Hi, our customers are road survey contractors, and they're tired of sending crews out to walk closed lanes at night. I want a driverless, battery-powered road inspection robot. It should drive along the lane, scan the surface with a laser line and a 3D profile camera, and look underneath with ground radar. We'd build 30 a year. It's a middle-priced machine: cost matters, but a lost survey night hurts the customer more.

It has to run 8 hours on a charge, at 48 V because that's what their chargers give. Survey speed is 15 km/h or better, with ramps up to 8 degrees. At the end of a strip it should move straight sideways to the next one, not drive a loop. It travels in a trailer with 3.5 x 1.7 x 1.8 m (length, width, height) inside, and may weigh 650 kg with the heaviest radar module on. Those modules weigh up to 50 kg and get swapped at the roadside without tools.

The radar antennas should span at least 1 m in one pass, with the radar's underside no more than 30 mm off a level road. It must take patch edges and covers of 25 mm, and lift 100 mm clear for driving between jobs. Sooner or later somebody will run it into a kerb, and that mustn't put the whole robot in the workshop. Camera and laser must look down from at least 1.1 m, ahead of the body, and keep their aim on each other. It works in rain and spray. I want a stop button in reach from both sides and from behind, and a stop from full speed within 8 m on the level.

The designer's answer:

**1. What the road asks of each wheel**

I size for 650 kg. An 8 degree ramp with 2% rolling drag needs 650 × 9.81 × (0.139 + 0.02) = 1,015 N. On a 203 mm tyre radius that is 52 N m at each of four wheels. The wheels are also what moves the robot sideways, so steering comes first.

**2. Sideways to the next strip: four steered, driven wheels**

Skid steering scrubs the tyres and cannot move sideways. Car-type steering needs the loop that the brief rules out. So each wheel turns ±90 degrees about an axis through the middle of its tyre.

- **Torque:** a standing tyre that carries 2,400 N (half as much again as its even share) needs about 0.8 × 2,400 × 0.176 / √8 = 119 N m. The drive gives 110 rated and 180 peak: a 400 W servo, a 50:1 planetary gearbox and a 24/72 tooth pair, 150:1 in all.
- **Gearbox bearings:** at peak the 24 mm pinion radius carries 60 / 0.024 / cos 20° = 2.7 kN. The gearbox is chosen for 3.2 kN.
- **Kingpin:** 42CrMo4, 40 mm outside and 25 inside, on two taper roller bearings. Peak wheel torque gives 591 N at the road. With a 556 mm lever and a section of 5,320 mm³, that is 62 MPa. A tyre sliding sideways under those 2,400 N gives 1,920 N and 201 MPa; fatigue at the bearing's shoulder is still to be worked out.
- **Cables:** the drive stands beside the kingpin, so the wheel's five cables pass down its bore.

**3. Keeping the motor inside the turning circle**

A gear motor in line with the axle would start at the fork's face, 140 mm from the steering axis, and end 290 further out, at 430. The battery box's wall is only 340 away. I put the motor behind the tyre and drive the axle by chain. The motor guard's corner then sweeps 330 mm.

The servo gives 2 kW at 4,000 rpm. With 12:1 and 19/15 teeth the ratio is 15.2. That makes 4.77 × 15.2 × 0.9 = 65 N m and 263 rpm, or 20 km/h. At the 120 N m peak the chain pulls 120 / 0.0386 = 3.1 kN.

Vertical guide rods carry the fork, because a swinging arm would move the tyre off its steering axis. Two springs of 20 N/mm a wheel allow 30 mm of bump and 20 of rebound.

**4. A low battery in a welded frame**

The 48 V, 200 Ah pack weighs 88 kg. It slides into a box between the axles, with its middle 380 mm above the road. On the frame's floor tubes it would sit at 770. The frame is mostly 40 mm square steel tube with 2.5 mm walls. The rear rail has 3 mm, since the radar hangs from it.

**5. A radar that follows the road, not the robot**

Hung rigidly behind the robot, the radar would strike the road. When the rear springs sink 30 mm it would drop 30 × 1,755 / 1,180 = 45 mm, and it has only 28. So it rides on four wheels of its own, guided by two 25 mm rods in ball bushes. It can roll 3 degrees and pitch 10 degrees either way. Its belly runs 28 mm over the road: at 23 it would strike a 25 mm cover that passes between those wheels.

For surveying, the 1,500 N actuator runs right out. A slot then lets the radar move 60 mm down and 100 up. For transit it lifts the radar 160.

A bump that takes up the rear springs' whole travel lowers the radar's rear wheels by 30 × 1,965 / 1,180 = 50 of those 160. A lift of 140 would leave 90, and less while the radar rocks on its pivots. So a yoke on each lift post meets the raised radar with 2 mm of play. Its wheels can still dip 7 mm in pitch or 4 in roll, but not both at once, as the two share that play: 160 − 50 − 7 = 103 mm stay clear. Front springs at full rebound cost 20 × 785 / 1,180 = 13 more, which leaves 90. The actuator's top stands in the middle of the view behind, so the rear camera sits 110 mm to its right.

Eight antenna pairs at a pitch of 164 span 1,148 mm. The pan under them is ASA plastic, because metal would blind them.

**6. A coupling that gives way at a kerb**

The radar has two forks that open upward. In each, two 7 mm acetal pins hold a shoe of the lift. They are secured with clips, so a swap needs no tools. Carrying 50 kg they see 490 / (4 × 38.5) = 3 MPa. Caught on a kerb, the radar tips, levers the shoes out of its forks and shears the pins at an estimated 4.2 kN a side. Steel bolts would pass the blow on to rods and frame.

**7. One bench for camera and laser**

The boom is folded from 3 mm aluminium and leans forward at 55 degrees to the deck. Without struts, one row of four screws would hold the head's nodding. Two struts make a triangle with the deck. A 10 kg head at 3 g, 0.63 m ahead of those screws, pulls each strut with about 1.1 kN. Camera and laser share one 25 mm milled plate, so whatever the boom does, it moves both together.

**8. Processes for 30 a year**

| Family | Process | What it asks of the shape |
|---|---|---|
| Skins, guards, battery box | laser, fold | one 2 mm gauge, straight folds |
| Frame | sawn tube, welded in a jig | square cuts, vented tubes |
| Forks, crowns, chain cases | milled 6061 | cutter radii in pockets |
| Kingpins, axles | turned, ground on the bearing seats | round steps, chamfered ends |
| Front pods, head shell, liners, rear stop button's box | sintered PA12 | even walls, no tools |
| Radar pans | vacuum-formed ASA | sloped walls, trimmed rims |

Motors, gearboxes, bearings, chain, dampers, tyres, battery, drivers, computers and sensors are bought.

**9. Rain, cables and stopping**

Foam strips seal the hoods, hatches and noses. Fans blow filtered air in at the front, and it leaves at the rear. The head's cables run inside the boom. The radar's cable hangs from a socket at the rear.

A stop button sits on each side hatch and a third on the back of the left lift post, in a box of its own. On the rear hood it would lie 0.6 m in from the radar's rear edge, and nobody should have to lean over the radar to stop the robot. Its cable plugs into the rear hood; pulling the plug stops the robot too. The drivers brake first, then spring brakes close with 91 N m a wheel. On their own these give 4 × 91 / 0.203 = 1,790 N. At 650 kg that stops the robot from 20 km/h in 5.6 m.

**Order of assembly**

1. Weld and coat the frame. Hang the battery box and floors.
2. Build each wheel module on the bench, raise it into its steering pad, then add gear and steering drive.
3. Slide in the battery. Lower the wired trays through the roof frame.
4. Fit the sides, pods and fairings, then struts, boom and head.
5. Fit the hoods, nose panels, roof and hatches.
6. Bolt on the lift and plug in its stop button, roll the radar under it, lower the coupling and pin it.

**Service**

- Tyre: take off the chain lid, wheel sprocket and bearing cap, and draw the axle outboard.
- Chain: move its tensioner to the next of five holes.
- Hoods lift off past the boom, which stays in place.
- The body's air filters come out with the front and rear chin doors.

**Check against the brief**

| Target | Verdict |
|---|---|
| 8 h at 48 V | met on paper by a new pack only, to be tested: 9,600 Wh last 8 h only at a mean draw under 1,200 W, and I budget 1,150. That is 96% of a new pack, and ageing takes more than the rest: it needs a larger pack or a lower draw |
| 15 km/h; 8 degrees | met: 20 km/h; 65 N m rated against 52 |
| Drives itself along the lane | two lidars, four cameras and a satellite receiver are on board; to be tested |
| Sideways travel | met: ±90 degrees, with the radar lifted |
| 3.5 x 1.7 x 1.8 m | met: 3.10 x 1.50 x 1.58 m |
| 650 kg | budget 470 kg, but the pieces add up to an estimated 540; at most about 590 with a 50 kg module, to be weighed |
| Swap without tools | met |
| 1 m span; 30 mm off the road | met: 1.15 m; 28 mm |
| 25 mm edges and covers | met at edges that the radar's wheels climb: about 9 mm stay free under the belly. Not shown for a cover that passes between them: tyre squash, wear and the pan's creep come off the 3 mm drawn, and must be worked out |
| 100 mm lift | met at rest: 160, less about 15 of spring sag under 50 kg; about 103 when a bump takes up the rear springs' whole travel, but missed at 90 if the front ones rebound too: the lift must gain 11 |
| Survives a kerb | to be tested; the blow on a wheel, its guide rods and kingpin must be calculated first |
| Optics at 1.1 m, ahead of the body | met: 1.28 m |
| Optics hold their aim | to be tested |
| Rain and spray | to be tested |
| Stop buttons | met: one on each side, and one behind that ends 5 mm in from the radar's rear edge |
| Stop within 8 m | not shown yet: 5.6 m of braking leave 2.4 m, or 0.43 s, for relay, drivers and brakes to act; their times must be added up, then tested |
| Middle price; 30 a year | not costed; parts and hours must be priced before release |

**Trade-offs and open points**

- Edges above about 35 mm scrape the radar's wear plate, and so does anything above 28 mm that passes between its wheels.
- The lift's top hides about 17 degrees of the rear camera's view, on the robot's left. Before it reverses unattended, the two rear range sensors must be shown to cover them.
- Over a sharp crest steeper than 6 degrees (60 mm in 575) the radar briefly hangs clear of the road. The brief's 8 degrees take 81, so this stays open: slot and actuator must gain 21 mm, or the buyer must say if such gaps in the scan are allowed.
- At the steering's hard stop the front motor guards pass the lidars by only 10 mm.
- After a kerb strike the lift's rub pads and welds need a look.
- The 88 kg battery needs a lift table.
- The many foam seals need care, and the deck strip is renewed whenever a fairing comes off.
- Folded sheets have their edges brushed by hand.

design.py (build123d, millimetres) builds the pieces and their assembly, and ends with product, the parts list, where each made piece names the folder of its shop programs. Its other words: bodies: what moves as one, the first standing still; joins: how the copies of a body hold; joints: a tree, each at 0 in the pose drawn; stops: copies that meet at the end of a range; couples: gears, screws, belts and cables; rolls: how it runs on the floor; springs: their two ends; cables: drawn only; order: each copy with the way it comes from, and how far; show: about six seconds of the product at work; along: threaded on before the wire is fixed; yearly: how many are made in a year; spec: the ratings, loads, sizes and flows of such a product; drives: what moves each axis; tools: tool points with their payload. Part 1 of 6:

FILE: design.py
"""Road defect inspection robot: four steered and driven wheels, a camera boom in front (-y), a ground radar behind."""

import math
from collections import defaultdict, namedtuple
from contextlib import contextmanager

from build123d import *


# ---------------------------------------------------------------- sizes
# Frame, skins, boom and head are drawn about the vehicle's datum: on the road, midway between the kingpins.
TRACK, WHEELBASE = 660, 1180
TYRE_R, TYRE_W, RIM_R, KNOBS = 203, 176, 114, 20  # 16x7-8 tyre
SKIN = 2

# Welded frame of square tube
TUBE, ROOF_TUBE, TUBE_R = 40, 30, 4
FRAME_WALL, TUBE_WALL = 2.5, 3  # the thicker one on the rear rail and the lift, which carry the radar
FLOOR_Z, DECK_Z, FRAME_X, FRAME_Y = 590, 858, 485, 943
RAIL_X, LOWER_Z, UPPER_Z = FRAME_X - TUBE / 2, FLOOR_Z + TUBE / 2, DECK_Z - TUBE / 2
BOX_CROSS_Y, INNER_CROSS_Y, END_CROSS_Y, HOOP_Y, FRONT_RAIL_Y = 270, 450, 730, 370, -905
CROSS_L, POST_L = 2 * (FRAME_X - TUBE), DECK_Z - FLOOR_Z - 2 * TUBE
HOOP_X, HOOP_FACE = 385, HOOP_Y + TUBE / 2
HOOP_Z = DECK_Z + POST_L + ROOF_TUBE / 2
PAD_T, PAD_IN, BOOM_PAD_T, BOOM_PAD_Y = 12, 160, 12, 4 - FRAME_Y
GUSSET_T, LOOM_Z, SADDLE = 6, 800, (800, 30)
LEDGE_T, LEDGE, SNOUT_LEDGE, HATCH_TAB = 4, (216, 16), (344, 23), (30, 28)  # width and reach of the tapped plates under the skins' flanges
EYE_T, EYE_Z = 8, 888
HITCH_X, HITCH_Z, HITCH_T = 150, 700, 10
HITCH_WEB_X, HITCH_WEB_T = 140, 4

# Skins. The corner seams of their folds are filled with sealant, which is left out
SIDE_X, NOSE_Y, NOSE_Z, CHIN_Y, UNDER_Z = FRAME_X + SKIN, FRAME_Y + SKIN, 684, 755, FLOOR_Z - SKIN
NOSE_W, NOSE_X, SNOUT_X, SNOUT_Y, SNOUT_TOP = 300, 334.5, 182, 968, 869.5
NOSE_LAP, NOSE_LAP_Z, SNOUT_RETURN, BROW_SCREW_Y = 16, 696, 20.5, 935.5  # a nose panel runs on behind the centre panel's return
D_STRIP, TAPE, CORNER_SEAL_T = (9, 6), (9, 4), 10  # closed-cell foam, drawn free: the skins' edges press 1.3 to 2.5 into it
SKIRT_SEAL_Z = 2.7  # the middle of a skirt's strip, over the flange that it laps
DECK_SEAL, DECK_SEAL_X = (10, 10), 476  # closed-cell foam, between the fairing's screws and the hoods' sides
CHIN_DOOR, AIR_BOX_H, AIR_BOX_WALL, FILTER = (264, 184), 30, 2.5, (232, 64, 12)  # air box and filter mat lie behind the door
BOX_Y, BOX_Z, DOOR_FOOT_X = BOX_CROSS_Y - TUBE / 2 - 0.2, 200, 518
FAIRING_X, FAIRING_Z, FAIRING_REAR = 540, 702, 835
POD_X, POD_TOP_X, POD_Y, POD_L, POD_Z, POD_KNEE, POD_TOP, POD_WALL, POD_ROOF = 643, 559, -845, 134, 622, 754, 856, 4, 10
FAIRING_FRONT = POD_Y + POD_L / 2 + 0.5
LIDAR_X, LIDAR_Y, ROD_AERIAL_X = 587, -858, 531
HOOD_X, HOOD_Y, HOOD_KNEE, HOOD_TOP_X, HOOD_TOP_Y, HOOD_TOP = 484, 925, 918, 410, HOOP_FACE + SKIN, 1060
HOOD_SLOPE = math.atan2(HOOD_TOP - HOOD_KNEE, HOOD_Y - HOOD_TOP_Y)
NOTCH_X, NOTCH_Y, BEACON_Y = 143, -790, -505  # the notch clears boom and struts, so that the hood lifts off past them
APRON_LAP, APRON_FOOT_X = 15, 95
HATCH_X, HATCH_Y, HATCH_KNEE, HATCH_TOP_X, HATCH_TOP_Y = 505, 420, 927, 418, 352
HATCH_TOP = HOOP_Z + ROOF_TUBE / 2 + SKIN
HATCH_RETURN = (18.3, 20.3, 13.4)  # at the sill, above the knee and at the top: the ends bear on foam tape on the hoods
RECESS, RECESS_T, RECESS_DEPTH, BUTTON_Y = (550, 76), 10, 7, 210
ROOF_Z, ROOF_X, ROOF_Y, ROOF_KNEE = 1100, 360, 365, 1082
CREASE_R = 6  # inside the shallow folds of hoods and roof
MAST_AT, WHIP_AT, BOSS_D, BOSS_H, DOUBLER_T = (420, 850), (215, 880), 36, 24, 5
PULL, PULL_HOLE = (124, 36), (112, 26)
D_STRIPS = {"Roof seal": 2 * HATCH_TOP_Y - 6, "Hood seal": NOSE_W, "Tail seal": 2 * SNOUT_X}  # cut lengths
TAPES = {"Seam seal": 160, "Chin seal": 200, "Sill seal": 55}

# Boom and head
BOOM_T, BOOM_FOOT_X, BOOM_NECK_X, BOOM_HEEL_Y, BOOM_NECK_Z = 3, 140, 100, -858, 1370
BOOM_FOOT_T = HEAD_PLATE_T = 12
BOOM_Z = DECK_Z + BOOM_PAD_T + BOOM_FOOT_T
HEAD_Y, HEAD_X, HEAD_TOP, HEAD_BROW, HEAD_BELLY, HEAD_CHIN, HEAD_WALL = -1310, 86, 1558, 1523, 1372, 1275, 4
BROW_Y, CHIN_FRONT_Y, CHIN_REAR_Y, THROAT_Y, HEAD_BULGE = -1590, -1653, -1554, -1532, 12
NECK_Y, NECK_Z, MAST_TOP = -1272, 1382, 1564
WINDOW = [(-95, 22, 30), (95, 22, 30), (56, 545, 24), (-56, 545, 24)]  # opening in the boom's face: across, along, radius
LINER_SPLIT, LINER_STATIONS = 330, (48, 290, 505)
STRUT, STRUT_FOOT, STRUT_HEAD = (30, 32), (123, -761, DECK_Z + BOOM_PAD_T), (62, HEAD_Y + HEAD_PLATE_T, 1535)
CAMERA_Y, LASER_Y, WEB_X, WEB_T = -1596, -1452, 35, 25

# Wheel module: x outboard, y toward the motor, z from the road
ROD_X, ROD_Y, ROD_D, ROD_L = 125, 78, 20, 184  # the rods run through the crown, and fill its upper wipers at full rebound
ROD_RUNNING, ROD_CHROME = ROD_D - 0.06, 0.02  # e7 over the chrome: 0.08 of play in the pressed bushes, which close to 20.02
ROD_SHANK, ROD_FOOT, ROD_SOCKET = round(ROD_RUNNING - 2 * ROD_CHROME, 2), ROD_D + 0.05, 30  # as ground; u6 and unplated in the fork plate's socket, and its depth
ROD_TIP = ROD_D - 1.5  # lead-in at both ends
FORK_T, FORK_TOP, FORK_TAIL, FORK_NOSE, LUG_T = 30, 140, 266, -97, 12  # heights over the axle
FORK_OUT = ROD_X + FORK_T / 2
BEAM, BEAM_Y, BEAM_SCREWS = (50, 40), 241, (228, 254)
CROWN, CROWN_Z, CROWN_T = (292, 198), 480, 25
CROWN_TOP = CROWN_Z + CROWN_T
SLEEVE_D, SLEEVE_Z, SLEEVE_SEAT = 34, 378, 30
SLEEVE_PRESS, SLEEVE_CLOSING = 0.05, 0.03  # the crown's grip closes the upper bush's seat, which is bored so much larger
BUSH_D, BUSH_L, WIPER_D, WIPER_L, WIPER_SEAT = 23, 20, 26, 4, 4.5  # wrapped bushes to ISO 3547
BUSH_Z = SLEEVE_Z + WIPER_SEAT + 0.5, CROWN_TOP - WIPER_SEAT - 0.5 - BUSH_L  # one at each end of the sleeve: under full braking they drag with a quarter of the wheel's load
BUMP, REBOUND = 30, 20
BUMP_RING_T = SLEEVE_Z - TYRE_R - FORK_TOP - BUMP
LOWER_EYE, UPPER_EYE, SPRING_Z, SPRING_L = 363, 513, 385, 99
SPRING = {"wire": 5.5, "outer": 44, "active_coils": 8, "free_length": 122}
AXLE_BEARING, CAP_PCD, CAP_T, COVER_R, COVER_X = (25, 52, 15), 72, 6, 56, 202  # bearing 6205
AXLE_FLOAT = 0.2  # between each outer ring and the cap or chain case that keeps it in
BEARING_OUT = FORK_OUT - AXLE_FLOAT
BEARING_IN = BEARING_OUT - AXLE_BEARING[2]
HUB_SEAT, HUB_L, WHEEL_PCD, WHEEL_PILOT = 28, 60, 100, 60  # 4 x 100 wheel fixing
CHAIN_PITCH, CHAIN_LINKS, WHEEL_TEETH, MOTOR_TEETH, CHAIN_C, CHAIN_Z = 12.7, 68, 19, 15, 323.75, 32.4  # ISO 606 08B-1
CASE_X, CASE_H, CASE_R, CASE_BELLY, CASE_WALL, CASE_FLOOR, CASE_LEAN, LID_T = 150, 47, 55, 92, 5, 6, 36, 3
CASE_POSTS, TENSIONER_D, TENSIONER_H = [(82, 0), (246, 0), (126, 62), (209, 62)], 44, 35
TENSIONER_HOLES = [(167, 62.3), (167, 49), (156, 43), (167, 38), (156, 33)]  # they take up 1.1, 2.3, 3.6 and 5.3 of the chain's wear
GASKET_T, GASKET_GAP = 3, 2
CASE_GASKET_W, CASE_GASKET_T, CASE_GASKET_GAP, CASE_LIP = 5, 5, 3, 2  # in a rebate behind the case's lip, and thick enough to follow the lid's overhanging ends
CASE_SCREWS, GUARD_SCREWS = [(75, 95), (95, 122)], [(145, 117), (200, 117)]
GUARD_X, GUARD_FRONT, GUARD_LOW, GUARD_TOP, GUARD_ARCH = 192, 126, 300, 534, 402  # at the steering's hard stop its end passes the lidar by 10
GUARD_STANDOFF = GUARD_X - FORK_OUT - SKIN
LEAD_Z, LEAD_SHIELD_R, LEAD_SHIELD_W, LEAD_SHIELD_T = 468, TYRE_R + 16, 48, 3  # at full bump the leads pass 22 over the knobs, with the shield between

# The gear motors' output ends: square flange, pilot, bolt circle and thread, shaft and its reach from the flange
Gearbox = namedtuple("Gearbox", "square pilot pcd thread shaft reach")
WHEEL_GEARBOX, STEER_GEARBOX = Gearbox(80, 70, 85, 6, 22, 35), Gearbox(70, 52, 62, 5, 19, 40)
SHAFT_COLLAR, SHAFT_KEY, PILOT_PLAY = 8, 6, 0.03  # the shaft's shoulder stands this far off the flange; key to DIN 6885
GEARBOX_SEAT, BRIDGE_SEAT = WHEEL_GEARBOX.pilot + PILOT_PLAY, STEER_GEARBOX.pilot + PILOT_PLAY

# Steering
COLLAR_D, COLLAR_Z, SPIGOT_D, SPIGOT_TOP, HOUSING_PCD = 110, 546, 78, 650, 94
KING_BEARING, KING_SEAL, KING_BORE, KING_PCD, KING_SHOULDER = (40, 68, 19), (50, 68, 8), 25, 70, 556  # bearing 32008
GEAR_SEAL = (55, 68, 8)  # closes the housing's top, on the gear's hub
HOUSING_TOP = SPIGOT_TOP + GEAR_SEAL[2] + 1
KING_CABLES, KING_CABLE_PCD = (5, 7, 7, 7, 7), 15  # in a ring in the kingpin's bore: the wheel's encoder, three phases, the motor's brake and encoder
MODULE, GEAR_TEETH, PINION_TEETH, GEAR_Z, GEAR_W, BACKLASH = 2, 72, 24, 664, 20, 0.15
GEAR_C = MODULE * (GEAR_TEETH + PINION_TEETH) / 2
BRIDGE_Z, BRIDGE_T, BRIDGE_POSTS = 696, 8, [(70, 60), (70, -60), (-135, 50), (-135, -50)]
BRIDGE_POST_D, POST_SPIGOT, POST_SPIGOT_L, POST_THREAD = 22, 14, 7, 20  # the posts' spigots fix the gears' centre distance
STOP_R, STOP_ANGLE, LIMIT_R, STEER = 56, 92.5, 38, 90  # the pin meets its slot's end at 93
STOP_PIN, STOP_SEAT = 10.01, 9.97  # an m6 dowel in a hole cut with the press-fit reamer
LIMIT_Z, LIMIT_L, LIMIT_ANGLE = GEAR_Z + GEAR_W + 1, 45, 100.5  # the target hole's edge comes 9 degrees early: they switch at 91.5

# Radar and its lift
RADAR_Y, RADAR_X, RADAR_HALF, RADAR_LOW, RADAR_SEAM, RADAR_TOP, RADAR_WALL = 1165, 750, 145, 30, 90, 177, 3  # the wear plate runs 28 over the road, and passes a cover of 25
RADAR_WHEEL_X, RADAR_WHEEL_Y, RADAR_WHEEL_R, STRAP_W, STRAP_T, HANDLE_PITCH, HANDLE_FOOT = 660, 210, 60, 53, 4, 160, 11
SEAM_GASKET_T, SEAM_GAP, SEAM_EDGE, SEAM_SLEEVE_D, SEAM_HOLE, ABSORBER_T = 3, 2, 6, 6, 6.2, 20  # sleeves through both flanges take the screws' force and keep the gap
RADAR_ROOF_HOLE = 10.5  # under brackets and straps: the plastic cover grows and shrinks along the aluminium shield
ANTENNAS, ANTENNA_BOARD, ANTENNA_PITCH, ANTENNA_FEED, ANTENNA_SOCKET, FOAM_T = 8, (156, 200), 164, 50, -11, 10
POST_X, LIFT_POST, POST_Z, POST_TOP, LIFT_ROD_D, LIFT_ROD_L = 400, (60, 50), 400, 858, 25, 458
LIFT_ROD_THREAD, ROD_SCREW_SINK = (12, 29), (20, 13)  # diameter and depth of the thread in a rod's foot, and of the counterbore under it
LIFT, DROP = 160, 60  # the actuator's stroke, over and under the radar's height on a level road
RISE = 160  # the slot in the carriage's lugs. On survey the actuator runs right out, and the radar follows the road 60 down and 100 up, onto a ramp of 10 degrees
LEVEL_STOP_T, LEVEL_PLAY = 8, 2  # the yokes that hold the raised radar level
STOP_BOX, STOP_BOX_Z, STOP_BOX_WALL, STOP_EAR_T, STOP_PAD_T = (56, 60, 74), 780, 3, 4, 10  # the rear stop button's box, on the back of the left lift post
BALL_BUSH, GUIDE_FOOT, GUIDE_SCREW_Z = (LIFT_ROD_D, 40, 58), 26, 20  # ISO 10285. The rods roll, so the radar rises on an edge of 40 whatever the drag
GUIDE_H, GUIDES = GUIDE_FOOT + BALL_BUSH[2], (Pos(0, 0, POST_Z), Pos(0, 0, 650) * Rot(0, 180, 0))
BAR, BAR_X, BAR_Z = (40, 28), 416, 224
# The rocker rolls on a pin in the cross bar's middle, so that a bump under one side loads both lift rods alike; the radar pitches on its ends
ROCKER, ROCKER_X, ROCKER_T, ROCKER_END, PIVOT_Z, PIVOT_D, ROLL, FLOAT = (60, 50), 440, 8, 22, 202, 12, 3, 10
ROCKER_GAP, ROCKER_LOW, ROCKER_END_H = ROCKER[0] - 2 * ROCKER_T, PIVOT_Z - 14, 44
ROLL_BUSH, ROLL_STOP, RUB_PAD_D, RUB_PAD_SEAT = (14, 15), (30, 8), 24, (8, 5.5)
ROLL_STOP_X = ((BAR_Z - ROCKER_LOW - ROLL_STOP[1]) * math.cos(math.radians(ROLL)) - BAR[1] / 2) / math.sin(math.radians(ROLL)) - ROLL_STOP[0] / 2
# The radar is rolled under the raised lift, which sets the shoes on the rocker's pins down into its two forks; two acetal shear pins in each tow and carry it.
# Caught on a kerb, it tips onto its float stop, which levers the shoes up out of the forks and shears the pins; a module of 50 kg stays on over an edge of 40
COUPLING_D, COUPLING_BUSH_D, SHOE, SHOE_TONGUE, SHOE_PLAY, BRACKET_T = 16, 18, (108, 24, 20), 32, 0.5, 6
TONGUE_R, TONGUE_PLAY, COUPLING_FORK_L, COUPLING_RAMP = 4, 0.1, 112, 45
SHEAR_PIN_D, SHEAR_PIN_Y, SHEAR_HOLE, CLIP_WIRE, CLIP_HOLE = 7, 44, 7.2, 1.6, 2
GANTRY_T, GANTRY_Z, GANTRY_TOP, GANTRY_WINDOW, GANTRY_WINDOW_AT = 20, 498, 770, (266, 108), (232, 568)
GANTRY_SHOULDER = 730  # the band over each window takes its post's twist
GANTRY_Y = RADAR_Y - LIFT_POST[1] / 2
ARM, ARM_WALL, ARM_X, ARM_Z, FLANGE_T = (60, 60), 4, 65, 735, 20
RAM_LOW, RAM_SHUT = BAR_Z + BAR[1] / 2 + 12 + RISE, 325  # the actuator's lower pin, and pin to pin when drawn in
RAM_HIGH = RAM_LOW + RAM_SHUT + LIFT

# Electrics
BATTERY, BATTERY_FOOT, BATTERY_RAIL_Y = (560, 480, 280), 32, BOX_Y - SKIN - ROOF_TUBE / 2  # the rails lie in the box's corners, welded to wall and floor
RUNNER_T, RUNNER_LIP, RUNNER_SINK, RUNNER_RECESS = 8, 8, 4, (14, 12)
BRACE_X, BRACE_T, BRACE_W = -380, 5, 25
TRAY, TRAY_X, TRAY_T, MOUNT_H, MOUNT_X = (310, 660), 180, 5, 15, 120
TRAY_TOP = FLOOR_Z + TUBE + MOUNT_H + TRAY_T
RESISTOR, RESISTOR_FOOT_T = (250, 80, 40), 3
TRIGGER_BOARD, TRIGGER_HOLES, BOARD_T, STANDOFF_H = (100, 70), (90, 60), 1.6, 8

PITCH = {3: 0.5, 4: 0.7, 5: 0.8, 6: 1, 8: 1.25, 10: 1.5, 12: 1.75, 16: 2}
CLEAR = {3: 3.4, 3.5: 4, 4: 4.5, 5: 5.5, 6: 6.6, 8: 9, 10: 11, 12: 13.5}
DRILL_POINT, REAM_STOCK = 0.3, 0.3  # the length of a 118 degree point, in diameters; what the drill leaves for the reamer
CLINCH_HOLE, INSERT_HOLE, TAPPING_HOLE = {4: 5.4, 5: 6.4, 6: 8.7}, 6, 2.8
RIVET_NUT, RIVET_SINK = {5: (7, 12.5, 5.5), 6: (9, 14.5, 6.5)}, 0.5  # hole, length and length of thread; depth of the countersink
GROMMET_HOLE, SOCKET_HOLE, BUTTON_HOLE = 32, 20.4, 22.3  # the last to IEC 60947-5-1, D22
K6, G6, N7, H7 = 0.01, -0.01, -0.03, 0.02  # a bearing's seats, tight and sliding: on its shaft, then in its housing
SIDES = (1, -1)
X, Y, Z = Vector(1, 0, 0), Vector(0, 1, 0), Vector(0, 0, 1)
HERE, ABOUT = Location(), Rot(0, 0, 180)
ON_BASE, FROM_TOP = (Align.CENTER, Align.CENTER, Align.MIN), (Align.CENTER, Align.CENTER, Align.MAX)
CUT = Mode.SUBTRACT


# ---------------------------------------------------------------- features
def seat(point, axis, along=None):
    """A place whose z points along axis: for a screw, out of the work."""
    return Plane(origin=point, z_dir=axis, x_dir=along).location


def both_ends(seats):
    return [turn * s for turn in (HERE, ABOUT) for s in seats]


def within(place, seats):
    """Seats in the coordinates of the piece that stands at place."""
    return [place.inverse() * s for s in seats]


def sunk(seats, depth):
    return [s * Pos(0, 0, -depth) for s in seats]


def behind(seats, depth):
    """The far face of what a screw passes, looking away from it."""
    return [s * Pos(0, 0, -depth) * Rot(180, 0, 0) for s in seats]


def ring_of(count, pcd, z=0, start=0):
    return [Rot(0, 0, start + 360 * k / count) * Pos(pcd / 2, 0, z) for k in range(count)]


def holes(seats, d, depth):
    with Locations(*sunk(seats, -0.5)):
        Cylinder(d / 2, depth + 0.5, align=FROM_TOP, mode=CUT)


def drilled(seats, d, depth):
    """Blind holes that end in the drill's point."""
    holes(seats, d, depth)
    with Locations(*sunk(seats, depth)):
        Cone(0, d / 2, DRILL_POINT * d, align=FROM_TOP, mode=CUT)


def tapped(seats, d, depth):
    """Blind threads, drilled three pitches deeper."""
    holes(seats, d, depth)
    holes(seats, round(d - PITCH[d], 1), depth + 3 * PITCH[d])


def block(x0, x1, y0, y1, z0, z1, mode=Mode.ADD):
    with Locations(((x0 + x1) / 2, (y0 + y1) / 2, (z0 + z1) / 2)):
        Box(abs(x1 - x0), abs(y1 - y0), abs(z1 - z0), mode=mode)


def post(place, d, height, mode=Mode.ADD):
    with Locations(*(place if isinstance(place, list) else [place])):
        Cylinder(d / 2, height, align=ON_BASE, mode=mode)


def outline(corners):
    """A face through (x, y) corners; a third number rounds that corner."""
    points, runs = [Vector(*c[:2]) for c in corners], []
    for k, (p, c) in enumerate(zip(points, corners)):
        a, b = (points[k - 1] - p).normalized(), (points[(k + 1) % len(points)] - p).normalized()
        r, half = c[2] if len(c) > 2 else 0, math.radians(a.get_angle(b)) / 2
        back = r / math.tan(half)
        runs.append((p + a * back, p + (a + b).normalized() * (r / math.sin(half) - r), p + b * back) if r else (p, None, p))
    edges = []
    for (start, mid, end), following in zip(runs, runs[1:] + runs[:1]):
        edges += [Edge.make_three_point_arc(start, mid, end)] if mid is not None else []
        edges += [Edge.make_line(end, following[0])] if (end - following[0]).length > 1e-6 else []
    return Face(Wire(edges))


def oblong(length, width, r=0, at=(0, 0)):
    return [(at[0] + i * length / 2, at[1] + j * width / 2, r) for i, j in ((-1, -1), (1, -1), (1, 1), (-1, 1))]


def mirrored(half):
    """The corners of an outline that is symmetric about x = 0."""
    return [*half, *[(-c[0], *c[1:]) for c in reversed(half)]]


def slab(corners, thickness, plane=Plane.XY, mode=Mode.ADD):
    plane = plane if isinstance(plane, Plane) else Plane(plane)
    extrude(plane * outline(corners), amount=abs(thickness), dir=plane.z_dir * math.copysign(1, thickness), mode=mode)


def taper(*levels, mode=Mode.ADD):
    """A ruled loft through (z, corners) levels."""
    loft([Pos(0, 0, z) * outline(corners) for z, corners in levels], ruled=True, mode=mode)


def turned(profile, mode=Mode.ADD):
    """Revolves (diameter, z) corners about z."""
    revolve(Plane.XZ * outline([(c[0] / 2, *c[1:]) for c in profile]), Axis.Z, mode=mode)


def hexagon(across, z0, z1, mode=Mode.ADD):
    r = across / math.sqrt(3)
    slab([(r * math.cos(k * math.pi / 3), r * math.sin(k * math.pi / 3)) for k in range(6)], z1 - z0, Plane.XY.offset(z0), mode)


def keyseat(d, width, depth, z0, z1):
    """DIN 6885 A keyway on the +x side of a shaft."""
    slab(oblong(width, z1 - z0, width / 2, (0, (z0 + z1) / 2)), depth + 1, Plane.YZ.offset(d / 2 - depth), CUT)


def square_tube(section, wall, length):
    slab(oblong(*section, TUBE_R), length, Plane.XY.offset(-length / 2))
    slab(oblong(section[0] - 2 * wall, section[1] - 2 * wall, TUBE_R - wall), length, Plane.XY.offset(-length / 2), CUT)


def folded(t, outward, *faces, crease=None):
    """Sheet t thick, folded at an inside radius of t, or of crease under 70 degrees. Each face is its corners on the outside of the sheet. The first
    looks outward; each other one starts with the two corners of its bend. Edges that meet elsewhere are left as corner seams."""
    def radius(i, j):
        return crease if crease and normals[i].get_angle(normals[j]) < 70 else t

    def normal(f):
        return sum((a.cross(b) for a, b in edges(f)), Vector()).normalized()

    def edges(f):
        return list(zip(f, f[1:] + f[:1]))

    def shared(e, g):
        way = (e[1] - e[0]).normalized()
        reach = sorted((p - e[0]).dot(way) for p in g)
        return all((p - e[0]).cross(way).length < 0.01 for p in g) and min(reach[1], (e[1] - e[0]).length) - max(reach[0], 0) > 1

    faces, bends = [[Vector(p) for p in f] for f in faces], []
    faces[0] = faces[0] if normal(faces[0]).dot(Vector(outward)) > 0 else faces[0][::-1]
    for j, f in enumerate(faces[1:], 1):
        i, k, e = next((i, k, e) for i in range(j) for k, e in enumerate(edges(faces[i])) if shared(e, f[:2]))
        if (e[1] - e[0]).dot(f[1] - f[0]) > 0:
            faces[j] = [f[1], f[0], *f[:1:-1]]
        bends.append((i, k, j))
    normals, flats, solids = [normal(f) for f in faces], [], []
    for i, f in enumerate(faces):
        lines = []
        for k, (a, b) in enumerate(edges(f)):
            way, back = (b - a).normalized(), 0
            for j in (j for j, g in enumerate(faces) if j != i and any(shared((a, b), e) for e in edges(g))):
                half = math.tan(math.radians(normals[i].get_angle(normals[j])) / 2)
                convex = normals[i].cross(normals[j]).dot(way) > 0
                bent = (i, k, j) in bends or k == 0 and any(n[0] == j and n[2] == i for n in bends)
                back = max(back, (radius(i, j) + convex * t) * half if bent else convex * t * half + 0.15)
            lines.append((a + normals[i].cross(way) * back, way))
        flats.append([p + u * ((q - p).cross(v).dot(normals[i]) / u.cross(v).dot(normals[i])) for (p, u), (q, v) in zip(lines[-1:] + lines, lines)])
        solids.append(Solid.extrude(Face(Wire.make_polygon(flats[i])), normals[i] * -t))
    for i, k, j in bends:
        (a, b), (d, c) = edges(flats[i])[k], flats[j][:2]
        way, n = (b - a).normalized(), normals[i]
        a, b = a + way * max((c - a).dot(way), 0), b + way * min((d - b).dot(way), 0)
        a, b = a + way * t / 2, b - way * t / 2  # corner reliefs
        convex = n.cross(normals[j]).dot(way) > 0
        axis = Axis(a - n * (radius(i, j) + t), way) if convex else Axis(a + n * radius(i, j), -way)
        solids.append(Solid.revolve(Face(Wire.make_polygon([a, b, b - n * t, a - n * t])), n.get_angle(normals[j]), axis))
    return solids[0].fuse(*solids[1:], tol=1e-4).clean()


def flange(a, b, way, depth, relief=(0, 0)):
    """A face that runs from the bend a-b along way, its ends drawn in by relief."""
    a, b, way = Vector(a), Vector(b), Vector(way).normalized() * depth
    along = (b - a).normalized()
    return [a, b, b + way - along * relief[1], a + way + along * relief[0]]


def involute_teeth(teeth, z0, width):
    """Spur teeth of 20 degrees, one of them on +x."""
    pitch = MODULE * teeth / 2
    base, root, tip = pitch * math.cos(math.radians(20)), pitch - 1.25 * MODULE, pitch + MODULE
    roll = lambda r: math.tan(a := math.acos(min(base / r, 1))) - a
    half = lambda r: (math.pi * MODULE / 2 - BACKLASH) / (2 * pitch) + roll(pitch) - roll(r)
    at = lambda r, a: Vector(r * math.cos(a), r * math.sin(a), z0)
    low, edges = max(base, root + 0.01), []
    for k in range(teeth):
        mid, step = 2 * math.pi * k / teeth, 2 * math.pi / teeth
        up, down = [[at(r, mid + s * half(r)) for r in (low, (low + tip) / 2, tip)] for s in (-1, 1)]
        foot, heel = at(root, mid + half(low)), at(root, mid + step - half(low))
        edges += [Edge.make_three_point_arc(*up), Edge.make_line(up[2], down[2]), Edge.make_three_point_arc(*down[::-1])]
        edges += [Edge.make_line(down[0], foot), Edge.make_line(foot, heel), Edge.make_line(heel, at(low, mid + step - half(low)))] if base > root else [Edge.make_line(down[0], at(low, mid + step - half(low)))]
    extrude(Face(Wire(edges)), amount=width, dir=Z)


def on_hood(x, y):
    """The point of a hood's slope over x, y."""
    return Vector(x, y, HOOD_KNEE + (HOOD_Y - abs(y)) * math.tan(HOOD_SLOPE))


def hood_seat(x, y):
    return seat(on_hood(x, y), (0, math.copysign(math.sin(HOOD_SLOPE), y), math.cos(HOOD_SLOPE)), X)


def slope_seat(top, foot, down):
    """A place on the face that falls from top to foot, (y, z) each, and looks forward; x runs across the robot."""
    way = Vector(0, foot[0] - top[0], foot[1] - top[1]).normalized()
    return seat(Vector(0, *top) + way * down, way.cross(X), X)


def boom_x(z):
    return BOOM_FOOT_X - (BOOM_FOOT_X - BOOM_NECK_X) * (z - BOOM_Z) / (BOOM_NECK_Z - BOOM_Z)


def strut_place(s):
    foot, head = Vector(s * STRUT_FOOT[0], *STRUT_FOOT[1:]), Vector(s * STRUT_HEAD[0], *STRUT_HEAD[1:])
    way = (head - foot).normalized()
    return seat(foot, way, X - way * way.X)


# ---------------------------------------------------------------- where screws and fittings sit
CORNERS = {"front left": (1, -1), "front right": (-1, -1), "rear left": (1, 1), "rear right": (-1, 1)}
KINGPINS = [Pos(i * TRACK / 2, j * WHEELBASE / 2) * (HERE if i > 0 else ABOUT) for i, j in CORNERS.values()]  # x outboard
SIDE_SCREWS = [seat((SIDE_X, s * y, z), X) for s in SIDES for y, z in ((500, LOWER_Z), (725, LOWER_Z), (200, UPPER_Z), (680, UPPER_Z))]
FLOOR_SCREWS = [Pos(x, -y, UNDER_Z) * Rot(180, 0, 0) for x, y in ((0, INNER_CROSS_Y), *[(s * RAIL_X, y) for s in SIDES for y in (330, 680)])]
BOX_SCREWS = both_ends([seat((s * x, SKIN - BOX_Y, LOWER_Z), Y) for s in SIDES for x in (90, 245, 400)])
DOOR_SCREWS = [seat((470, s * (BOX_Y + SKIN), z), Y * s) for s in SIDES for z in (250, 560)]
NOSE_SCREWS = [seat((s * 85, -END_CROSS_Y, UNDER_Z), -Z) for s in SIDES]
BROW_SCREWS, SNOUT_SCREWS = [Pos(s * 98, -BROW_SCREW_Y, DECK_Z + SKIN) for s in SIDES], [Pos(s * 162, -954, SNOUT_TOP) for s in SIDES]  # down through the panels' top flanges
FAIRING_SCREWS = [Pos(RAIL_X, s * y, DECK_Z + SKIN) for s in SIDES for y in (150, 620)]
HOOD_SCREWS, HOOD_KEY_WAY = [seat((s * x, -912, DECK_Z), -Z) for s in SIDES for x in (260, 400)], 10  # their heads pass a rail's lower wall, and bear on its upper one
ROOF_SCREWS = [seat((s * x, -HOOD_TOP_Y - SKIN, 1069), -Y) for s in SIDES for x in (240, 345)]
HATCH_SCREWS = [Pos(HATCH_TOP_X - 12, y, HATCH_TOP) for y in (-290, 0, 290)]  # outboard of the roof's edge
BOOM_SCREWS = [seat((s * x, -874, DECK_Z), -Z) for s in SIDES for x in (30, 80)]
STRUT_FOOT_SCREWS = [seat((s * (STRUT_FOOT[0] - 1), STRUT_FOOT[1] - 7, DECK_Z), -Z) for s in SIDES]
STRUT_HEAD_SCREWS = [seat((s * (STRUT_HEAD[0] + 1), HEAD_Y, STRUT_HEAD[2] - 8), -Y) for s in SIDES]
BOOM_CABLE, HEAD_CABLE, CABLE_HOLE = Pos(-120, FRONT_RAIL_Y, BOOM_Z), seat((-62, HEAD_Y, 1395), -Y), 20
APRON, APRON_SCREWS = hood_seat(0, NOTCH_Y) * Pos(0, 0, -SKIN - GASKET_GAP), [Pos(s * 70, -756, DECK_Z + BOOM_PAD_T + SKIN) for s in SIDES]
BOOM_BUSH_L = BOOM_Z - DECK_Z + TUBE
HITCH_SCREWS = [seat((s * 125, FRAME_Y + HITCH_T + FLANGE_T, z), Y) for s in SIDES for z in (725, 795)]
REAR_PANEL_SCREWS, SNOUT_GAP = [seat((s * 125, SNOUT_Y, 836), Y) for s in SIDES], SNOUT_Y - SKIN - FRAME_Y - HITCH_T
TRAY_MOUNTS = [Pos(i * MOUNT_X, j * BOX_CROSS_Y) for i in SIDES for j in SIDES]
TRAY_PLACES = {"Power tray": Pos(TRAY_X, 0, TRAY_TOP), "Control tray": Pos(-TRAY_X, 0, TRAY_TOP)}
MOUNT_SEATS = [Pos(0, 0, -TRAY_T - MOUNT_H) * tray * m for tray in TRAY_PLACES.values() for m in TRAY_MOUNTS]
BATTERY_Z = BOX_Z + SKIN + ROOF_TUBE + RUNNER_T
RESISTOR_AT = Pos(0, -(INNER_CROSS_Y + END_CROSS_Y) / 2, FLOOR_Z + TUBE) * Rot(0, 0, 90)  # on two cross tubes, between the steering drives
RESISTOR_SCREWS = [Pos(s * (END_CROSS_Y - INNER_CROSS_Y) / 2, 0, RESISTOR_FOOT_T) for s in SIDES]
BATTERY_SCREWS = [Pos(i * (BATTERY[0] / 2 + 18), j * BATTERY_RAIL_Y, BATTERY_Z + 4) for i in SIDES for j in SIDES]
RUNNER_SCREWS = [Pos(x, j * BATTERY_RAIL_Y, BATTERY_Z - RUNNER_SINK) for x in (-200, 125, 450) for j in SIDES]
POD_SCREWS = [seat((FRAME_X, POD_Y + dy, z), -X) for dy, z in ((-48, 790), (48, 790), (48, 680))]
POD_FLOOR_SCREWS = [seat((x, POD_Y + s * (POD_L / 2 - 10), POD_Z - 3), -Z) for s in SIDES for x in (SIDE_X + 12, POD_X - 10)]
POD_CABLE = seat((FRAME_X, POD_Y, 750), -X)
POD_LAMP = seat(((POD_X + POD_TOP_X) / 2 - 6, POD_Y, (POD_KNEE + POD_TOP) / 2 + 6 * (POD_TOP - POD_KNEE) / (POD_X - POD_TOP_X)), (POD_TOP - POD_KNEE, 0, POD_X - POD_TOP_X), Y)
TAIL_LAMP, SIDE_CAMERA = seat((FAIRING_X, 785, 786), X, Y), seat((FAIRING_X, 0, 784), X, Y)
SIDE_GROMMETS = [seat((FRAME_X, s.position.Y, s.position.Z), -X) for s in (SIDE_CAMERA, TAIL_LAMP)]
FRONT_CAMERA = seat((0, -SNOUT_Y, 793), -Y, X)
NOSE_CHIN = slope_seat((-NOSE_Y, NOSE_Z), (-CHIN_Y, UNDER_Z), 0)
SNOUT_CHIN_Y = CHIN_Y + SNOUT_Y - NOSE_Y
SNOUT_CHIN = Pos(0, NOSE_Y - SNOUT_Y) * NOSE_CHIN
PULL_ON_CHIN = Pos(0, -52)
CHIN_DOOR_AT = NOSE_CHIN * Pos(0, -107)
CHIN_SCREWS = [Pos(i * (CHIN_DOOR[0] / 2 - 9), j * (CHIN_DOOR[1] / 2 - 9), SKIN) for i in SIDES for j in SIDES]
CHIN_PULL, CHIN_GRILLE = CHIN_DOOR_AT.inverse() * NOSE_CHIN * PULL_ON_CHIN * Pos(0, 0, SKIN), Pos(0, -35)
AIR_PORT = seat((0, 42, -SKIN - AIR_BOX_H), -Z, X)  # at the box's high end: what spray passes the mat runs back out of the grille
ISOLATOR = seat((0, -NOSE_Y, 770), -Y, X)  # at the rear left corner
DOOR_PULL = seat((FAIRING_X - (FAIRING_X - DOOR_FOOT_X) * 82 / 502, 0, FAIRING_Z - 84), (502, 0, DOOR_FOOT_X - FAIRING_X), Y)
CONTROL_PLATE, CHARGE_INLET, CONTROL_PITCH = seat((70, -NOSE_Y - SKIN, 832), -Y, X), seat((66, -NOSE_Y, 761), -Y, X), 66  # on the control nose
GAUGE, KEY_SWITCH = CONTROL_PLATE * Pos(-CONTROL_PITCH / 2, 0), CONTROL_PLATE * Pos(41, 0)
CONTROL_SCREWS = [CONTROL_PLATE * Pos(k * CONTROL_PITCH, j * 15) for k in (-1, 0, 1) for j in SIDES]
GAUGE_SCREWS = CONTROL_SCREWS[:4]
CONTROL_NOSE = Pos(-NOSE_X, 0)
CONTROL_WAYS = [seat(((CONTROL_NOSE * at).position.X, FRONT_RAIL_Y + TUBE / 2, at.position.Z), Y) for at in (GAUGE, KEY_SWITCH)]  # through the front rail, for their backs and leads
HATCH_WAY = Vector(HATCH_TOP_X - HATCH_X, 0, HATCH_TOP - HATCH_KNEE).normalized()
HATCH_RECESS = seat(Vector(HATCH_X, 0, HATCH_KNEE) + HATCH_WAY * 74, Y.cross(HATCH_WAY), Y)
SOCKET_PLATE, SOCKETS = hood_seat(0, 700), (-60, 60, 0, 150)  # lift, radar, brake release, rear stop button
STOP_BOX_AT = seat((POST_X, RADAR_Y + LIFT_POST[1] / 2 + STOP_PAD_T, STOP_BOX_Z), Y, X)
STOP_BOX_SCREWS = [Pos(s * 18, s * 38, STOP_EAR_T) for s in SIDES]
REAR_STOP = STOP_BOX_AT * Pos(0, 0, STOP_BOX[2])  # within reach from behind, without leaning over the radar
REAR_CAMERA, RANGE_SENSORS = seat((-110, HOOD_Y, 894), Y, X), [seat((s * 290, HOOD_Y, 889), Y, X) for s in SIDES]  # they look over the lift, between its posts and the actuator's top
AERIAL_BOSSES = [Pos(on_hood(s * x, y)) for x, y in (MAST_AT, WHIP_AT) for s in SIDES]
AERIAL_PLUG, FEED_THROUGHS = Pos(0, 32, -18), [hood_seat(s * MAST_AT[0], MAST_AT[1] + 38) for s in SIDES]  # a satellite aerial's lead runs down behind its mast
DOUBLER = hood_seat(0, 858) * Pos(0, 0, -SKIN)
BOOM_WAY = Vector(0, HEAD_Y + SNOUT_Y, BOOM_NECK_Z - BOOM_Z).normalized()
BOOM_FACE = seat((0, -SNOUT_Y, BOOM_Z), X.cross(BOOM_WAY), X)  # y runs up the boom, z out of its face
BACK_WAY = Vector(0, NECK_Y - BOOM_HEEL_Y, NECK_Z - BOOM_Z).normalized()
BOOM_BACK = seat((0, BOOM_HEEL_Y, BOOM_Z), X.cross(BACK_WAY), X)
LINER_BOSSES = [(s * (WINDOW[1][0] + (WINDOW[2][0] - WINDOW[1][0]) * (v - WINDOW[1][1]) / (WINDOW[2][1] - WINDOW[1][1]) + 7), v) for v in LINER_STATIONS for s in SIDES]
LINER_SCREWS = [BOOM_FACE * Pos(*at) for at in LINER_BOSSES]
BACK_SCREWS = [seat(Plane(BOOM_BACK).intersect(Axis(s.position, Plane(s).z_dir)), BACK_WAY.cross(X)) for s in LINER_SCREWS]
SHELL_SCREWS = [seat((s * x, HEAD_Y + HEAD_PLATE_T, z), Y) for s in SIDES for x, z in ((22, HEAD_TOP - 18), (78, 1416))]
OPTICS_SCREWS = [seat((WEB_X + WEB_T / 2, HEAD_Y + HEAD_PLATE_T, 1420 + 34 * k), Y) for k in range(3)]
CAMERA_SEAT, FAN_SEAT = Pos(0, CAMERA_Y, 1320), seat((WEB_X, -1375, 1455), -X, Y)
LASER_SEAT = Pos(0, LASER_Y, 1335) * Rot(-math.degrees(math.atan2(LASER_Y - CAMERA_Y, 1335)), 0, 0)  # its line falls under the camera
CAMERA_SCREWS = [seat((WEB_X + WEB_T, 0, z), X) for z in (30, 70)]
LASER_SCREWS = [seat((WEB_X + WEB_T, 0, z), X) for z in (85, 135)]
FAN_SCREWS = [Pos(s * 25, s * 25, 15) for s in SIDES]  # 60 mm fan
BELLY_SCREWS = [seat((s * 76, y, HEAD_BELLY - 3), -Z) for s in SIDES for y in (-1335, -1515)]
BEZEL_SCREWS = [seat((s * x, y, HEAD_CHIN - 3), -Z) for s in SIDES for x, y in ((76, -1575), (66, -1638))]
STEERING_SCREWS = ring_of(6, HOUSING_PCD, FLOOR_Z + PAD_T)
KING_SCREWS, KING_DOWELS = ring_of(6, KING_PCD, CROWN_TOP + 12, 30), ring_of(1, KING_PCD, CROWN_TOP)
KING_LEADS = list(zip(KING_CABLES, ring_of(len(KING_CABLES), KING_CABLE_PCD, 0, -90)))
BRACKET_SCREWS = [Pos(84, s * 11, CROWN_TOP + 14) for s in SIDES]
SLEEVES = [Pos(i * ROD_X, j * ROD_Y) for i in SIDES for j in SIDES]
LIMITS = [Rot(0, 0, s * LIMIT_ANGLE) * Pos(LIMIT_R, 0, BRIDGE_Z + BRIDGE_T) for s in SIDES]
GUARD_BACK_SCREWS = [seat((s * 70, FORK_TAIL + SKIN, TYRE_R + FORK_TOP - BEAM[1] / 2), Y) for s in SIDES]
COVER_SCREWS, TENSIONER_SCREW = [Pos(s * 43, 46) for s in SIDES], Pos(0, 0, TENSIONER_H)
BRACKET_X = ROCKER_X + SHOE_PLAY + SHOE[2]  # outer face of a radar bracket's fork
COUPLING_SCREW = seat((0, ROCKER_LOW + ROCKER_END_H - PIVOT_Z, -14), Y)  # in a rocker's end: it draws the pin tight in its seat
SHEAR_PIN_CLIP = -SHOE[2] - 2.5  # under the pin's head
RADAR_SCREWS = [Pos(x, s * 46, RADAR_TOP + BRACKET_T) for x in (350, 420) for s in SIDES]
SEAM_SCREWS = both_ends([Pos(150 * k, RADAR_HALF - SEAM_EDGE, RADAR_SEAM + RADAR_WALL) for k in range(-4, 5)] + [Pos(RADAR_X - SEAM_EDGE, s * 70, RADAR_SEAM + RADAR_WALL) for s in SIDES])
HANDLE_SCREWS = [Pos(0, s * HANDLE_PITCH / 2, RADAR_TOP + STRAP_T + HANDLE_FOOT) for s in SIDES]
RADAR_SOCKET = Pos(150, 72, RADAR_TOP)
RADAR_UNIT_SCREWS = [Pos(s * 90, 0, RADAR_TOP) for s in SIDES]
GUIDE_SCREWS, GUIDE_FRONT_SCREW = [seat((s * LIFT_POST[0] / 2, 15, GUIDE_SCREW_Z), X * s) for s in SIDES], seat((0, -LIFT_POST[1] / 2, GUIDE_SCREW_Z), -Y)
BUSH_KEEPER = Pos(19.5, 14.5, GUIDE_H)  # a washer that laps the ball bush's end
ROD_SCREWS = [seat((s * POST_X, 0, ROD_SCREW_SINK[1] - BAR[1] / 2), -Z) for s in SIDES]

# The bought units on the trays: length, width, height, the trade name, grams, finish; then where each one stands
UNITS = {
    "Wheel driver": (140, 44, 100, "servo driver 48 V 60 A, 120 A peak, CAN, brake output that drops on any trip, release input, ramp-monitored safe stop 1", 1050, "black paint"),
    "Steering driver": (110, 32, 80, "servo driver 48 V 12 A, 30 A peak, CAN, safe torque off", 450, "black paint"),
    "Main fuse": (70, 36, 34, "ANL fuse 250 A 80 V in its holder", 160, "black plastic"),
    "Contactor": (62, 62, 72, "contactor 48 V 300 A with precharge resistor, 24 V coil", 480, "black plastic"),
    "Bus bar": (110, 56, 40, "two-pole distribution block 300 A, switched and permanent, with branch fuses", 520, "grey plastic"),
    "Brake chopper": (100, 60, 50, "braking chopper 48 V, 300 A for 5 s, on at 59 V, fed by the bus, with fault contact", 450, "black paint"),
    "Converter 24 V": (110, 64, 40, "isolated DC-DC converter 48 V to 24 V 500 W", 700, "aluminium"),
    "Converter 12 V": (110, 64, 40, "isolated DC-DC converter 48 V to 12 V 240 W", 600, "aluminium"),
    "Safety relay": (90, 36, 100, "two-channel safety relay 24 V, instant and delayed contacts 6 A, with radio stop receiver", 320, "yellow plastic"),
    "Lift driver": (70, 36, 30, "reversing DC motor driver 24 V 6 A with current limit", 90, "black plastic"),
    "Laser relay": (50, 28, 30, "force-guided relay module 24 V 6 A", 60, "yellow plastic"),
    "Navigation computer": (220, 130, 70, "fanless industrial computer 24 V 60 W", 2400, "dark grey paint"),
    "Recording computer": (220, 130, 90, "fanless industrial computer 24 V 120 W, 4 TB", 3300, "dark grey paint"),
    "Motion controller": (110, 70, 40, "vehicle motion controller 24 V, 2 CAN, lamp and actuator outputs", 450, "aluminium"),
    "Router": (110, 70, 36, "4G and radio router with 8 Ethernet ports 12 V", 500, "blue paint"),
    "Satellite receiver": (100, 70, 40, "dual-antenna RTK and inertial receiver 12 V", 400, "aluminium"),
}
ON_TRAY = {
    "Power tray": {"Wheel driver": [Pos(-68, s * y) for s in SIDES for y in (215, 150)], "Steering driver": [Pos(-68, s * y) for s in SIDES for y in (85, 30)],
                   "Main fuse": [Pos(90, 35)], "Contactor": [Pos(90, -25)], "Bus bar": [Pos(85, -132)], "Converter 24 V": [Pos(85, 105)], "Converter 12 V": [Pos(85, 190)],
                   "Safety relay": [Pos(85, -195)], "Lift driver": [Pos(62, -242)], "Laser relay": [Pos(62, -295)], "Brake chopper": [Pos(-48, -285)]},
    "Control tray": {"Navigation computer": [Pos(0, -175)], "Recording computer": [Pos(0, 175)], "Motion controller": [Pos(80, -48)], "Router": [Pos(80, 48)], "Satellite receiver": [Pos(-80, 48)]},
}
TRIGGER_AT = Pos(-80, -48)

TRIGGER_PLUGS = {"supply": (-31, -26), "computer": (43, 9), "clock": (43, -9), **{corner: (21 * k - 31.5, 26) for k, corner in enumerate(CORNERS)}, "camera": (-8, -26), "laser": (10, -26), "radar": (28, -26)}
TRIGGER_POSTS = [TRIGGER_AT * Pos(i * TRIGGER_HOLES[0] / 2, j * TRIGGER_HOLES[1] / 2) for i in SIDES for j in SIDES]
FAN_BRACKET = Pos(0, 326)
FAN_BRACKET_SCREWS = [Pos(s * 30, -36, SKIN) for s in SIDES]
TRAY_FAN = seat((0, -SKIN, 52), -Y, X)
TRAY_FAN_SCREWS = [Pos(s * 35.75, s * 35.75, 25) for s in SIDES]  # 80 mm fan


def unit_screws(name):
    return [Pos(s * (UNITS[name][0] / 2 + 6), 0, 3) for s in SIDES]


def handed(seats, s):
    """Seats of the left side, for the side s."""
    return seats if s > 0 else [seat((-p.origin.X, p.origin.Y, p.origin.Z), (-p.z_dir.X, p.z_dir.Y, p.z_dir.Z), (-p.x_dir.X, p.x_dir.Y, p.x_dir.Z)) for p in map(Plane, seats)]


# ---------------------------------------------------------------- frame
def across(y, z):
    return seat((0, y, z), X, Y)


def along(x, z):
    return seat((x, 0, z), Y, X)


LOWER_RAIL, UPPER_RAIL, ROOF_RAIL = along(RAIL_X, LOWER_Z), along(RAIL_X, UPPER_Z), along(HOOP_X - ROOF_TUBE / 2, HOOP_Z)
BOX_CROSS, INNER_CROSS, END_CROSS = across(-BOX_CROSS_Y, LOWER_Z), across(-INNER_CROSS_Y, LOWER_Z), across(-END_CROSS_Y, LOWER_Z)
FRONT_RAIL, REAR_RAIL, ROOF_BAR = across(FRONT_RAIL_Y, UPPER_Z), across(FRAME_Y - TUBE / 2, UPPER_Z), across(ROOF_TUBE / 2 - HOOP_FACE, HOOP_Z)
BATTERY_RAIL = across(BATTERY_RAIL_Y, BOX_Z + SKIN + ROOF_TUBE / 2)


def member(size, length, place=HERE, nuts=None, through=(), wall=FRAME_WALL):
    """A frame tube along z, with countersunk holes for the rivet nuts of the screws that meet it where it stands; a plain one gets a vent."""
    with BuildPart() as tube:
        square_tube((size, size), wall, length)
        if nuts:
            hole, seats = RIVET_NUT[nuts[0]][0], within(place, nuts[1])
            holes(seats, hole, wall + 1)
            with Locations(*seats):
                Cone(hole / 2, hole / 2 + RIVET_SINK, RIVET_SINK, align=FROM_TOP, mode=CUT)
        if through:
            holes(behind(within(place, through), 0), CLEAR[5], wall)
            holes(sunk(within(place, through), -size), HOOD_KEY_WAY, wall)
        if not (nuts or through):
            holes([seat((size / 2, 0, 0), X)], 4, 5)
    return tube.part


NUT_SEATS = {  # on the tubes' faces, for the copy that stands at the place named above
    "Lower rail": (5, sunk(SIDE_SCREWS[::4] + SIDE_SCREWS[1::4], SKIN) + sunk([f for f in both_ends(FLOOR_SCREWS) if f.position.X > 1], SKIN)),
    "Upper rail": (5, sunk(SIDE_SCREWS[2::4] + SIDE_SCREWS[3::4] + FAIRING_SCREWS, SKIN)),
    "Box cross tube": (6, [b for b in sunk(BOX_SCREWS, SKIN + 0.2) + MOUNT_SEATS if b.position.Y < 0]),
    "Inner cross tube": (5, sunk(FLOOR_SCREWS[:1], SKIN) + sunk([RESISTOR_AT * RESISTOR_SCREWS[0]], RESISTOR_FOOT_T)),
    "End cross tube": (5, [Pos(x, 0) * n for x in (-NOSE_X, 0, NOSE_X) for n in sunk(NOSE_SCREWS, SKIN)] + sunk([RESISTOR_AT * RESISTOR_SCREWS[1]], RESISTOR_FOOT_T)),
    "Roof bar": (5, sunk(ROOF_SCREWS, 2 * SKIN)),
    "Battery rail": (6, [b for b in sunk(BATTERY_SCREWS, 4 + RUNNER_T) + sunk(RUNNER_SCREWS, RUNNER_T - RUNNER_SINK) if b.position.Y > 0]),
}


def make_lower_rail():
    return member(TUBE, 2 * END_CROSS_Y + TUBE, LOWER_RAIL, NUT_SEATS["Lower rail"])


def make_upper_rail():
    return member(TUBE, 2 * (FRAME_Y - SKIN), UPPER_RAIL, NUT_SEATS["Upper rail"])


def make_box_cross_tube():
    return member(TUBE, CROSS_L, BOX_CROSS, NUT_SEATS["Box cross tube"])


def make_inner_cross_tube():
    return member(TUBE, CROSS_L, INNER_CROSS, NUT_SEATS["Inner cross tube"])


def make_end_cross_tube():
    return member(TUBE, CROSS_L, END_CROSS, NUT_SEATS["End cross tube"])


def make_upper_cross_tube():
    return member(TUBE, CROSS_L)


def make_front_rail():
    with BuildPart() as tube:
        add(member(TUBE, CROSS_L, FRONT_RAIL, through=HOOD_SCREWS))
        holes(within(FRONT_RAIL, [BOOM_CABLE, *CONTROL_WAYS]), CABLE_HOLE, 2 * TUBE)
    return tube.part


def make_rear_rail():
    with BuildPart() as tube:
        add(member(TUBE, CROSS_L, REAR_RAIL, through=[ABOUT * s for s in HOOD_SCREWS], wall=TUBE_WALL))
        holes(within(REAR_RAIL, [ABOUT * Pos(s * NOSE_X, 0) * b for s in SIDES for b in BROW_SCREWS]), 4, SKIN + TUBE_WALL + 1)
    return tube.part


def make_frame_post():
    return member(TUBE, POST_L)


def make_roof_bar():
    return member(ROOF_TUBE, 2 * HOOP_X, ROOF_BAR, NUT_SEATS["Roof bar"])


def make_roof_rail():
    return member(ROOF_TUBE, 2 * (HOOP_FACE - ROOF_TUBE), ROOF_RAIL)


def make_battery_rail():
    return member(ROOF_TUBE, 2 * FRAME_X - 10, BATTERY_RAIL, NUT_SEATS["Battery rail"])


def make_steering_pad():
    reach, half = FRAME_X - TUBE - TRACK / 2, (END_CROSS_Y - INNER_CROSS_Y - TUBE) / 2
    with BuildPart() as pad:
        slab([(-PAD_IN, -half, 2), (reach, -half, 6), (reach, half, 6), (-PAD_IN, half, 2)], PAD_T, Plane.XY.offset(FLOOR_Z))
        slab(oblong(50, 200, 16, (-93, 0)), PAD_T, Plane.XY.offset(FLOOR_Z), CUT)
        holes([Pos(0, 0, FLOOR_Z + PAD_T)], SPIGOT_D, PAD_T)
        holes(STEERING_SCREWS, CLEAR[8], PAD_T)
        holes([Pos(*at, FLOOR_Z + PAD_T) for at in BRIDGE_POSTS], POST_SPIGOT, PAD_T)
    return pad.part


def make_boom_pad():
    with BuildPart() as pad:
        slab(mirrored([(BOOM_FOOT_X, BOOM_PAD_Y, 6), (BOOM_FOOT_X, 6 - END_CROSS_Y, 6)]), BOOM_PAD_T, Plane.XY.offset(DECK_Z))
        slab(oblong(170, 80, 20, (0, -805)), BOOM_PAD_T, Plane.XY.offset(DECK_Z), CUT)
        holes(BOOM_SCREWS + STRUT_FOOT_SCREWS, CLEAR[8], BOOM_PAD_T)
        holes(APRON_SCREWS, 5, SKIN + BOOM_PAD_T)
        holes([BOOM_CABLE], CABLE_HOLE, 30)
    return pad.part


def make_pod_gusset():
    y, z = -END_CROSS_Y - TUBE / 2, DECK_Z - TUBE
    with BuildPart() as gusset:
        slab([(y, z), (-910, z), (-910, 765, 10), (-815, 660, 10), (y, 660)], -GUSSET_T, Plane.YZ.offset(FRAME_X))
        holes(sunk(POD_SCREWS, -GUSSET_T), CLEAR[5], GUSSET_T)
        holes(sunk([POD_CABLE], -GUSSET_T), 30, GUSSET_T)
    return gusset.part


NOSE_LEDGE_AT, SNOUT_LEDGE_AT = Pos(0, FRONT_RAIL_Y - TUBE / 2, DECK_Z), Pos(0, BOOM_PAD_Y, SNOUT_TOP - SKIN)
HATCH_TABS = [seat((HOOP_X, s.position.Y, HATCH_TOP - SKIN), Z, Y) for s in HATCH_SCREWS]


def ledge(size, seats, thread):
    """Welded along y = 0; a skin's flange is screwed down on it."""
    with BuildPart() as plate:
        slab(mirrored([(size[0] / 2, 0), (size[0] / 2, -size[1], 4)]), -LEDGE_T)
        holes(seats, thread, SKIN + LEDGE_T)
    return plate.part


def make_nose_ledge():
    return ledge(LEDGE, within(NOSE_LEDGE_AT, BROW_SCREWS), 4)


def make_snout_ledge():
    return ledge(SNOUT_LEDGE, within(SNOUT_LEDGE_AT, SNOUT_SCREWS), 4)


def make_hatch_tab():
    return ledge(HATCH_TAB, within(HATCH_TABS[0], HATCH_SCREWS[:1]), 5)


def make_lifting_eye():
    with BuildPart() as eye:  # over a frame post, behind a hatch; for a shackle from a spreader
        slab(mirrored([(30, DECK_Z - TUBE + TUBE_R, 4), (30, EYE_Z + 30, 29)]), EYE_T)
        holes([Pos(0, EYE_Z, EYE_T)], 25, EYE_T)
    return eye.part
